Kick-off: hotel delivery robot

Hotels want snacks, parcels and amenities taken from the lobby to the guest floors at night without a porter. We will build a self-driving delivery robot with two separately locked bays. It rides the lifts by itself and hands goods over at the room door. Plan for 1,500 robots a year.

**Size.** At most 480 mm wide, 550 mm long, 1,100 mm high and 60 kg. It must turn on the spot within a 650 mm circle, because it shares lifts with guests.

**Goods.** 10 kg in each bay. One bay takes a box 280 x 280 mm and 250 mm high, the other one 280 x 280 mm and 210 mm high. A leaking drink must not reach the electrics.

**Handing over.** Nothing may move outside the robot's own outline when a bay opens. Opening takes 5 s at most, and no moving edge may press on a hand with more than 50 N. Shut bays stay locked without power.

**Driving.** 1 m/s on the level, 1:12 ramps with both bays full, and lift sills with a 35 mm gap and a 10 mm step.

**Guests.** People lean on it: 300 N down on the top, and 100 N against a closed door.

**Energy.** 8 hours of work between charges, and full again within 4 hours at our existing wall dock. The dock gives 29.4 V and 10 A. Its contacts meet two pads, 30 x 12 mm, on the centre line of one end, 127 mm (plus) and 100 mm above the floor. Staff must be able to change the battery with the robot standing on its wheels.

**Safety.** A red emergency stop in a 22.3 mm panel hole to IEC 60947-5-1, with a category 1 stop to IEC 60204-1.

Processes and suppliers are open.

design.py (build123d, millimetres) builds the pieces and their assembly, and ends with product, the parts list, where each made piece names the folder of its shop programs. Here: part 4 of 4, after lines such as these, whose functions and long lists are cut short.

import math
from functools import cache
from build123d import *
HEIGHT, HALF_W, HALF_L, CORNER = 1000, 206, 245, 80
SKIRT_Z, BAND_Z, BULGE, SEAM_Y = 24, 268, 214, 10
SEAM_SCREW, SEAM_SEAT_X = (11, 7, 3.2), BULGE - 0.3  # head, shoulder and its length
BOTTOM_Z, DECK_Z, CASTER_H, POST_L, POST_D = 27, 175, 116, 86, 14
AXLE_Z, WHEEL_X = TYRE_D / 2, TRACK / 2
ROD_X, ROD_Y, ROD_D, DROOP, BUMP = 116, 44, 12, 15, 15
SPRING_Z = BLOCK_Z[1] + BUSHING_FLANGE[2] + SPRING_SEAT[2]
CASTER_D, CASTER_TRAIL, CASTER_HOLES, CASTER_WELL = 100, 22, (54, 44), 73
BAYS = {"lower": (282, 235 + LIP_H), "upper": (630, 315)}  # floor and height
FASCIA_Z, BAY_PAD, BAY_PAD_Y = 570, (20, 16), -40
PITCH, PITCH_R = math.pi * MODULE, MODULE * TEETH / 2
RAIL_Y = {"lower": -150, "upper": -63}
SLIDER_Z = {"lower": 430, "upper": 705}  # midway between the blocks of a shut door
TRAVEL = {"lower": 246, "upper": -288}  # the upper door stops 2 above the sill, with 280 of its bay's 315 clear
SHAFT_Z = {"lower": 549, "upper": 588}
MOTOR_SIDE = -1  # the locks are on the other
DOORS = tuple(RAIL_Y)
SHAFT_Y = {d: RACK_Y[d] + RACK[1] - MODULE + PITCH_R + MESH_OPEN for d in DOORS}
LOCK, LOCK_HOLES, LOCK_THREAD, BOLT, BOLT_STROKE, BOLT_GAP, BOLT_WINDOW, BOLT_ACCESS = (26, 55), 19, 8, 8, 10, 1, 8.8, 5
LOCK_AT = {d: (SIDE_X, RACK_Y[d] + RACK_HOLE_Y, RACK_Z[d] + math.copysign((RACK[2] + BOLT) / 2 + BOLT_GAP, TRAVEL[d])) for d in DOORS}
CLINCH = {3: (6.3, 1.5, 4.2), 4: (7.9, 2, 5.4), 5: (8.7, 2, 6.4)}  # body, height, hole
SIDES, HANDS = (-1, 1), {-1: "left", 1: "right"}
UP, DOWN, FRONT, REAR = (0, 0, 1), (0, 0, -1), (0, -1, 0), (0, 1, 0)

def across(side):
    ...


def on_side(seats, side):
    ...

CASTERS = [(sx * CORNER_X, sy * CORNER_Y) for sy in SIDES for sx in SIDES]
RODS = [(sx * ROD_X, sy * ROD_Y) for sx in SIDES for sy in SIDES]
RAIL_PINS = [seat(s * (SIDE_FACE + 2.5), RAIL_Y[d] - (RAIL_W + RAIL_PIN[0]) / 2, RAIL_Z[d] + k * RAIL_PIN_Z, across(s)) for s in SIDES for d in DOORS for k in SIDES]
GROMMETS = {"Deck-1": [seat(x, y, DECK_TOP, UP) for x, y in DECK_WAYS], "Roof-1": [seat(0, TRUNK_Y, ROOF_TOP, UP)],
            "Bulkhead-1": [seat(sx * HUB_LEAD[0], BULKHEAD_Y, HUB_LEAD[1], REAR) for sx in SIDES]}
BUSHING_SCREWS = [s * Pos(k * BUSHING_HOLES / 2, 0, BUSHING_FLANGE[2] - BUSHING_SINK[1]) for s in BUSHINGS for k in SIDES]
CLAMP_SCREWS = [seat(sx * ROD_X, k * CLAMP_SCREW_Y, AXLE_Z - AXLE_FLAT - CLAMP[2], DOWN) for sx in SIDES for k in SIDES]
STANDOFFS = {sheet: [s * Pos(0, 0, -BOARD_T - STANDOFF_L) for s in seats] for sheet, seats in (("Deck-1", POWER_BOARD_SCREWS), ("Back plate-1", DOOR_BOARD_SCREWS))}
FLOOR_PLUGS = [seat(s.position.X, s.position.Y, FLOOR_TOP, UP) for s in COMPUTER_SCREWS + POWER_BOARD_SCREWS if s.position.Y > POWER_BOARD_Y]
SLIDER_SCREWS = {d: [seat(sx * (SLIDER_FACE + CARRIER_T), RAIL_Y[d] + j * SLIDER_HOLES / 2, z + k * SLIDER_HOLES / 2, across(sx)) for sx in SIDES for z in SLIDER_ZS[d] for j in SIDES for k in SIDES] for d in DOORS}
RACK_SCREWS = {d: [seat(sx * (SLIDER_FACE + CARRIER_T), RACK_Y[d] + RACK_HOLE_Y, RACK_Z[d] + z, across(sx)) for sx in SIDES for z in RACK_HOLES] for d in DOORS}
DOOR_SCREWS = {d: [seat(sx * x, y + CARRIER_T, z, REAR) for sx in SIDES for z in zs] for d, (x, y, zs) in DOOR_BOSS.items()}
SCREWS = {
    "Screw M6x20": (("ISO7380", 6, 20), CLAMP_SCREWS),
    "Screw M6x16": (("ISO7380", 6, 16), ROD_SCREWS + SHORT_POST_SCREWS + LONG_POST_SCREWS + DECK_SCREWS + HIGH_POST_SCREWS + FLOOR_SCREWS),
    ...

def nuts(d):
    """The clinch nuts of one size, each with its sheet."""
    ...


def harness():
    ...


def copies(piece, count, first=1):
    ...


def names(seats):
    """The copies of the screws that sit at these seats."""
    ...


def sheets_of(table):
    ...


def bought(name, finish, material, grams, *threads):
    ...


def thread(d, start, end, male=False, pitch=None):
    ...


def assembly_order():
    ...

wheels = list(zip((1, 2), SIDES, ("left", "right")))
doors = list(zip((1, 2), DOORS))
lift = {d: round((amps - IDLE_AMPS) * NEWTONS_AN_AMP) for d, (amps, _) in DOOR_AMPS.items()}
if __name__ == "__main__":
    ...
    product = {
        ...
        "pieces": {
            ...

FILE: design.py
            **{name: {"bought": f"{kind} {'' if kind == 'TAPPING' else 'M'}{d}x{length}"} for name, ((kind, d, length), _) in SCREWS.items()},
            "Seam screw": bought("low-head shoulder screw M4, shoulder 7 x 3.2", "blackened steel", "steel", 2, thread(4, (0, 0, -SEAM_SCREW[2]), (0, 0, -SEAM_SCREW[2] - 6), True)),
            "Terminal screw": bought("socket screw M3 x 10 with captive spring washer", "nickel", "steel", 1, thread(3, (0, 0, 0), (0, 0, -9.2), True)),
        },
        "bodies": {
            "frame": ["Bottom plate-1"],
            **{f"{name} carrier": [f"Wheel carrier-{k}", f"Hub stator-{k}", f"Axle clamp-{k}", *copies("Ball bushing", 4, 4 * k - 3), *copies("Spring seat", 2, 2 * k - 1),
                                   *names(on_side(CLAMP_SCREWS + BUSHING_SCREWS, s))] for k, s, name in wheels},
            **{f"{name} wheel": [f"Hub rotor-{k}"] for k, _, name in wheels},
            **{f"caster fork {k}": [f"Caster fork-{k}"] for k in range(1, 5)},
            **{f"caster wheel {k}": [f"Caster wheel-{k}"] for k in range(1, 5)},
            **{f"{d} door": [f"{d.title()} door-1", f"{d.title()} carrier left-1", f"{d.title()} carrier right-1", *copies("Rail block", 2, 2 * k - 1), *copies("Rail block", 2, 2 * k + 3),
                             *copies("Rack", 2, 2 * k - 1), f"{d.title()} door lining-1", *names(DOOR_SCREWS[d] + SLIDER_SCREWS[d] + RACK_SCREWS[d])] for k, d in doors},
            **{f"{d} shaft": [f"Cross shaft-{k}", f"Gearmotor output-{k}", f"Collar set screw-{k}", *copies("Pinion", 2, 2 * k - 1), *copies("Pinion set screw", 2, 2 * k - 1)] for k, d in doors},
            **{f"{d} bolt": [f"Lock bolt-{k}"] for k, d in doors},
        },
        "joins": [
            *([c, f"Side plate {HANDS[1 if s.position.X > 0 else -1]}-1", "press"] for c, s in zip(copies("Rail pin", 8), RAIL_PINS)),
            *([f"Shaft bush-{k}", f"Side plate {HANDS[-MOTOR_SIDE]}-1", "snap"] for k, d in doors),
            *([f"Clinch nut M{d}-{k}", sheet, "press"] for d in CLINCH for k, (sheet, _) in enumerate(nuts(d), 1)),
            *([c, sheet, "press"] for c, sheet in zip(copies("Standoff", 10), sheets_of(STANDOFFS))),
            *([c, sheet, "snap"] for c, sheet in zip([*copies("Plate grommet", 6), "Sheet grommet-1"], [*sheets_of(GROMMETS), "Floor-1"])),
            *([c, "Floor-1", "snap"] for c in copies("Floor plug", len(FLOOR_PLUGS))),
            *([f"Drain hose-{k}", other, "clamp"] for k in (1, 2) for other in ("Sill-1", f"Hose clip-{k}")),
            # linings, lip and fence are solvent-bonded; pads, gasket and droop stops are self-adhesive
            *([f"{d.title()} door lining-1", f"{d.title()} door-1", "glue"] for d in DOORS), ["Bay lip-1", "Lower liner-1", "glue"], ["Bay fence-1", "Upper liner-1", "glue"],
            *([c, sheet, "glue"] for c, sheet in zip(copies("Bay pad", 4), ["Floor-1"] * 2 + ["Shelf-1"] * 2)),
            ["Battery pad-1", "Battery hatch-1", "glue"], ["Screen gasket-1", "Top cap-1", "glue"], *([c, "Bottom plate-1", "glue"] for c in copies("Droop stop", 4)),
            # lenses, ultrasonic pairs and the socket are bedded in silicone
            *([c, "Front shell-1", "glue"] for c in ("Lens right-1", "Lens left-1", "Sonar pair-1")),
            *([c, "Rear shell-1", "glue"] for c in ("Lens right-2", "Lens left-2", "Service port-1", *copies("Sonar pair", 4, 2))),
        ],
        "joints": [
            *({"name": f"{name} suspension", "type": "slide", "on": "frame", "moves": f"{name} carrier", "at": [s * ROD_X, 0, AXLE_Z], "axis": UP, "range": [-DROOP, BUMP], "holds_by": "load"} for _, s, name in wheels),
            *({"name": f"{name} wheel", "type": "hinge", "on": f"{name} carrier", "moves": f"{name} wheel", "at": [s * WHEEL_X, 0, AXLE_Z], "axis": across(-1)} for _, s, name in wheels),
            *({"name": f"caster swivel {k + 1}", "type": "hinge", "on": "frame", "moves": f"caster fork {k + 1}", "at": [x, y, CASTER_H - 10], "axis": UP} for k, (x, y) in enumerate(CASTERS)),
            *({"name": f"caster wheel {k + 1}", "type": "hinge", "on": f"caster fork {k + 1}", "moves": f"caster wheel {k + 1}", "at": [x, y - CASTER_TRAIL, CASTER_D / 2], "axis": across(-1)} for k, (x, y) in enumerate(CASTERS)),
            *({"name": f"{d} door", "type": "slide", "on": "frame", "moves": f"{d} door", "at": [0, RAIL_Y[d], SLIDER_Z[d]], "axis": UP if TRAVEL[d] > 0 else DOWN, "range": [0, abs(TRAVEL[d])],
               "after": {f"{d} lock": BOLT_STROKE}} for d in DOORS),
            *({"name": f"{d} lock", "type": "slide", "on": "frame", "moves": f"{d} bolt", "at": LOCK_AT[d], "axis": across(-1), "range": [0, BOLT_STROKE]} for d in DOORS),
            *({"name": f"{d} shaft", "type": "hinge", "on": "frame", "moves": f"{d} shaft", "at": [0, SHAFT_Y[d], SHAFT_Z[d]], "axis": across(-1 if TRAVEL[d] > 0 else 1)} for d in DOORS),
        ],
        "stops": [
            *({"joint": f"{name} suspension", "at": -DROOP, "between": [f"Ball bushing-{4 * k - 3}", f"Droop stop-{2 * k - 1}"]} for k, _, name in wheels),
            *({"joint": f"{name} suspension", "at": BUMP, "between": [f"Wheel carrier-{k}", f"Bump buffer-{k}"]} for k, _, name in wheels),
            *({"joint": f"{d} lock", "at": at, "between": [f"Lock bolt-{k}", f"Door lock-{k}"]} for k, d in doors for at in (0, BOLT_STROKE)),
            *({"joint": f"{d} door", "at": at, "between": [f"Rail block-{n}", f"Door stop-{n}"]} for d in DOORS for at, n in zip((0, abs(TRAVEL[d])), (1, 2) if d == "lower" else (4, 3))),
        ],
        "springs": [{"copy": f"Wheel spring-{k}", "from": [f"{HANDS[x // ROD_X]} carrier", [x, y, SPRING_Z]], "to": ["frame", [x, y, DECK_Z]]} for k, (x, y) in enumerate(RODS, 1)],
        "couples": [{"follows": f"{d} shaft", "drive": f"{d} door", "ratio": math.degrees(1 / PITCH_R), "between": [f"Pinion-{2 * k - 1}", f"Rack-{2 * k - 1}"]} for k, d in doors],
        "rolls": {"along": REAR, "wheels": [*([f"{name} wheel", f"Hub rotor-{k}"] for k, _, name in wheels), *([f"caster wheel {k}", f"Caster wheel-{k}"] for k in range(1, 5))]},
        # The servo driver gathers speed at 0.8 m/s2, a third of what would lift a pair of casters, stops at 1.2 m/s2, and reverses at 0.3 m/s at most; the peak torque is for sills.
        # A door's gearmotor is rated 0.85 A; its worm is 35 % efficient and locks itself. The doors weigh 15 and 20 N and are lifted with 50 and 54 N; going down, their bridges
        # allow 22 and 17 N, so that no edge presses with more than 37 N either way. A door runs its last 30 at quarter speed, and backs off when its current rises. The clutch slips
        "drives": [
            *({"joint": f"{name} wheel", "by": [f"Hub stator-{k}", f"Hub rotor-{k}"], "rated": 5, "peak": 12, "speed": 700, "brake": True} for k, _, name in wheels),
            *({"joint": f"{d} door", "by": [f"Gearmotor-{k}", f"Gearmotor output-{k}"], "rated": lift[d], "peak": lift[d], "speed": 100, "brake": True} for k, d in doors),
            *({"joint": f"{d} lock", "by": [f"Door lock-{k}", f"Lock bolt-{k}"], "rated": 2, "peak": 2, "speed": 100} for k, d in doors),
        ],
        "tools": [{"on": f"{d.title()} liner-1", "at": [0, BAY_PAD_Y, BAYS[d][0]], "payload_kg": 10} for d in DOORS],
        "carries": [{"on": [f"{d.title()} liner-1"], "newtons": 100} for d in DOORS],
        # Rails
        #   pack     25.2 V, 30 A fuse   battery -> its socket -> power board
        #   charge   29.4 V, 15 A fuse   the two contacts -> shell socket -> charge relay -> pack, at 10 A: 3.5 hours with the robot on. The contacts are dead until the board sees the dock
        #   drives   25.2 V, 24 A peak   two stop relays in series, the second bridged by a precharge resistor -> servo driver (4 mm2) -> each hub motor, its Hall sensors, encoder and brake in one lead
        #   brakes   25.2 V, 0.8 A       doors' fuse -> brake relay -> both hub brakes, which shut without it. To push the robot by hand: power button -> stop button -> the release
        #                                button under the skirt -> brakes; a relay holds that for a minute, and the stop or the power button ends it at once
        #   doors    25.2 V, 3 A fuse    drives -> door board -> an H-bridge for each gearmotor with its encoder, a switch for each lock, and four end sensors
        #   logic    25.2 V, 5 A fuse    power button or dock, each through a diode -> computer, both converters, and the stop relays' coils through the stop button
        #   12 V     2 A                 converter -> touch computer, radio, four lamp boards
        #   5 V      1.5 A               converter -> the board's controller, and the computer's hub -> lidar, ultrasonic pairs, cliff sensors, service socket
        # Stop, category 1 of IEC 60204-1: the button's second contact has the servo driver brake into the pack, and a moving door backs off. A capacitor holds the relays for
        #   about a second; then they cut the drives and the brakes shut. The board reads both relays back, and closes them again only after a reset at the screen.
        # Signals: computer -> CAN -> servo driver; -> RS485 -> power board (dock, stop, relays), the pack's gauge (charge, current, heat), door board, ultrasonic pairs and cliff sensors;
        #   -> Ethernet -> radio -> touch computer -> USB -> both cameras and the microphones; -> amplifier -> speakers.
        # Plugs on the power board: stop, release and brakes are latching MicroClasp of 2, 3 and 4 ways; the 2-way XH plugs all carry 12 V, with plus on pin 1.
        # Each cable has all its cores in one sheath. The ties, and the 150 of slack in each lead to a shell or the cap, aren't drawn
        "cables": harness(),
        "order": assembly_order(),
        "show": [
            {"light": True, "seconds": 0.2},
            {"move": {"roll": 500}, "seconds": 1.2},
            *({"move": {f"{d} {joint}": to}, "seconds": seconds} for d in DOORS[::-1] for joint, to, seconds in (("lock", BOLT_STROKE, 0.1), ("door", abs(TRAVEL[d]), 1.1), ("door", 0, 0.9), ("lock", 0, 0.1))),
            {"move": {"roll": 0}, "seconds": 1.2},
        ],
        "spec": {"size": [2 * BULGE, 2 * HALF_L, HEIGHT], "grams": 48000, "volts": 25.2, "watts": 60, "run_hours": 8,
                 "loads": [{"on": "Top cap-1", "newtons": 300, "way": DOWN, "at": [0, 170, HEIGHT - 10]}, {"on": "Upper door-1", "newtons": 100, "way": REAR, "at": [0, -HALF_L, 760]}]},
    }
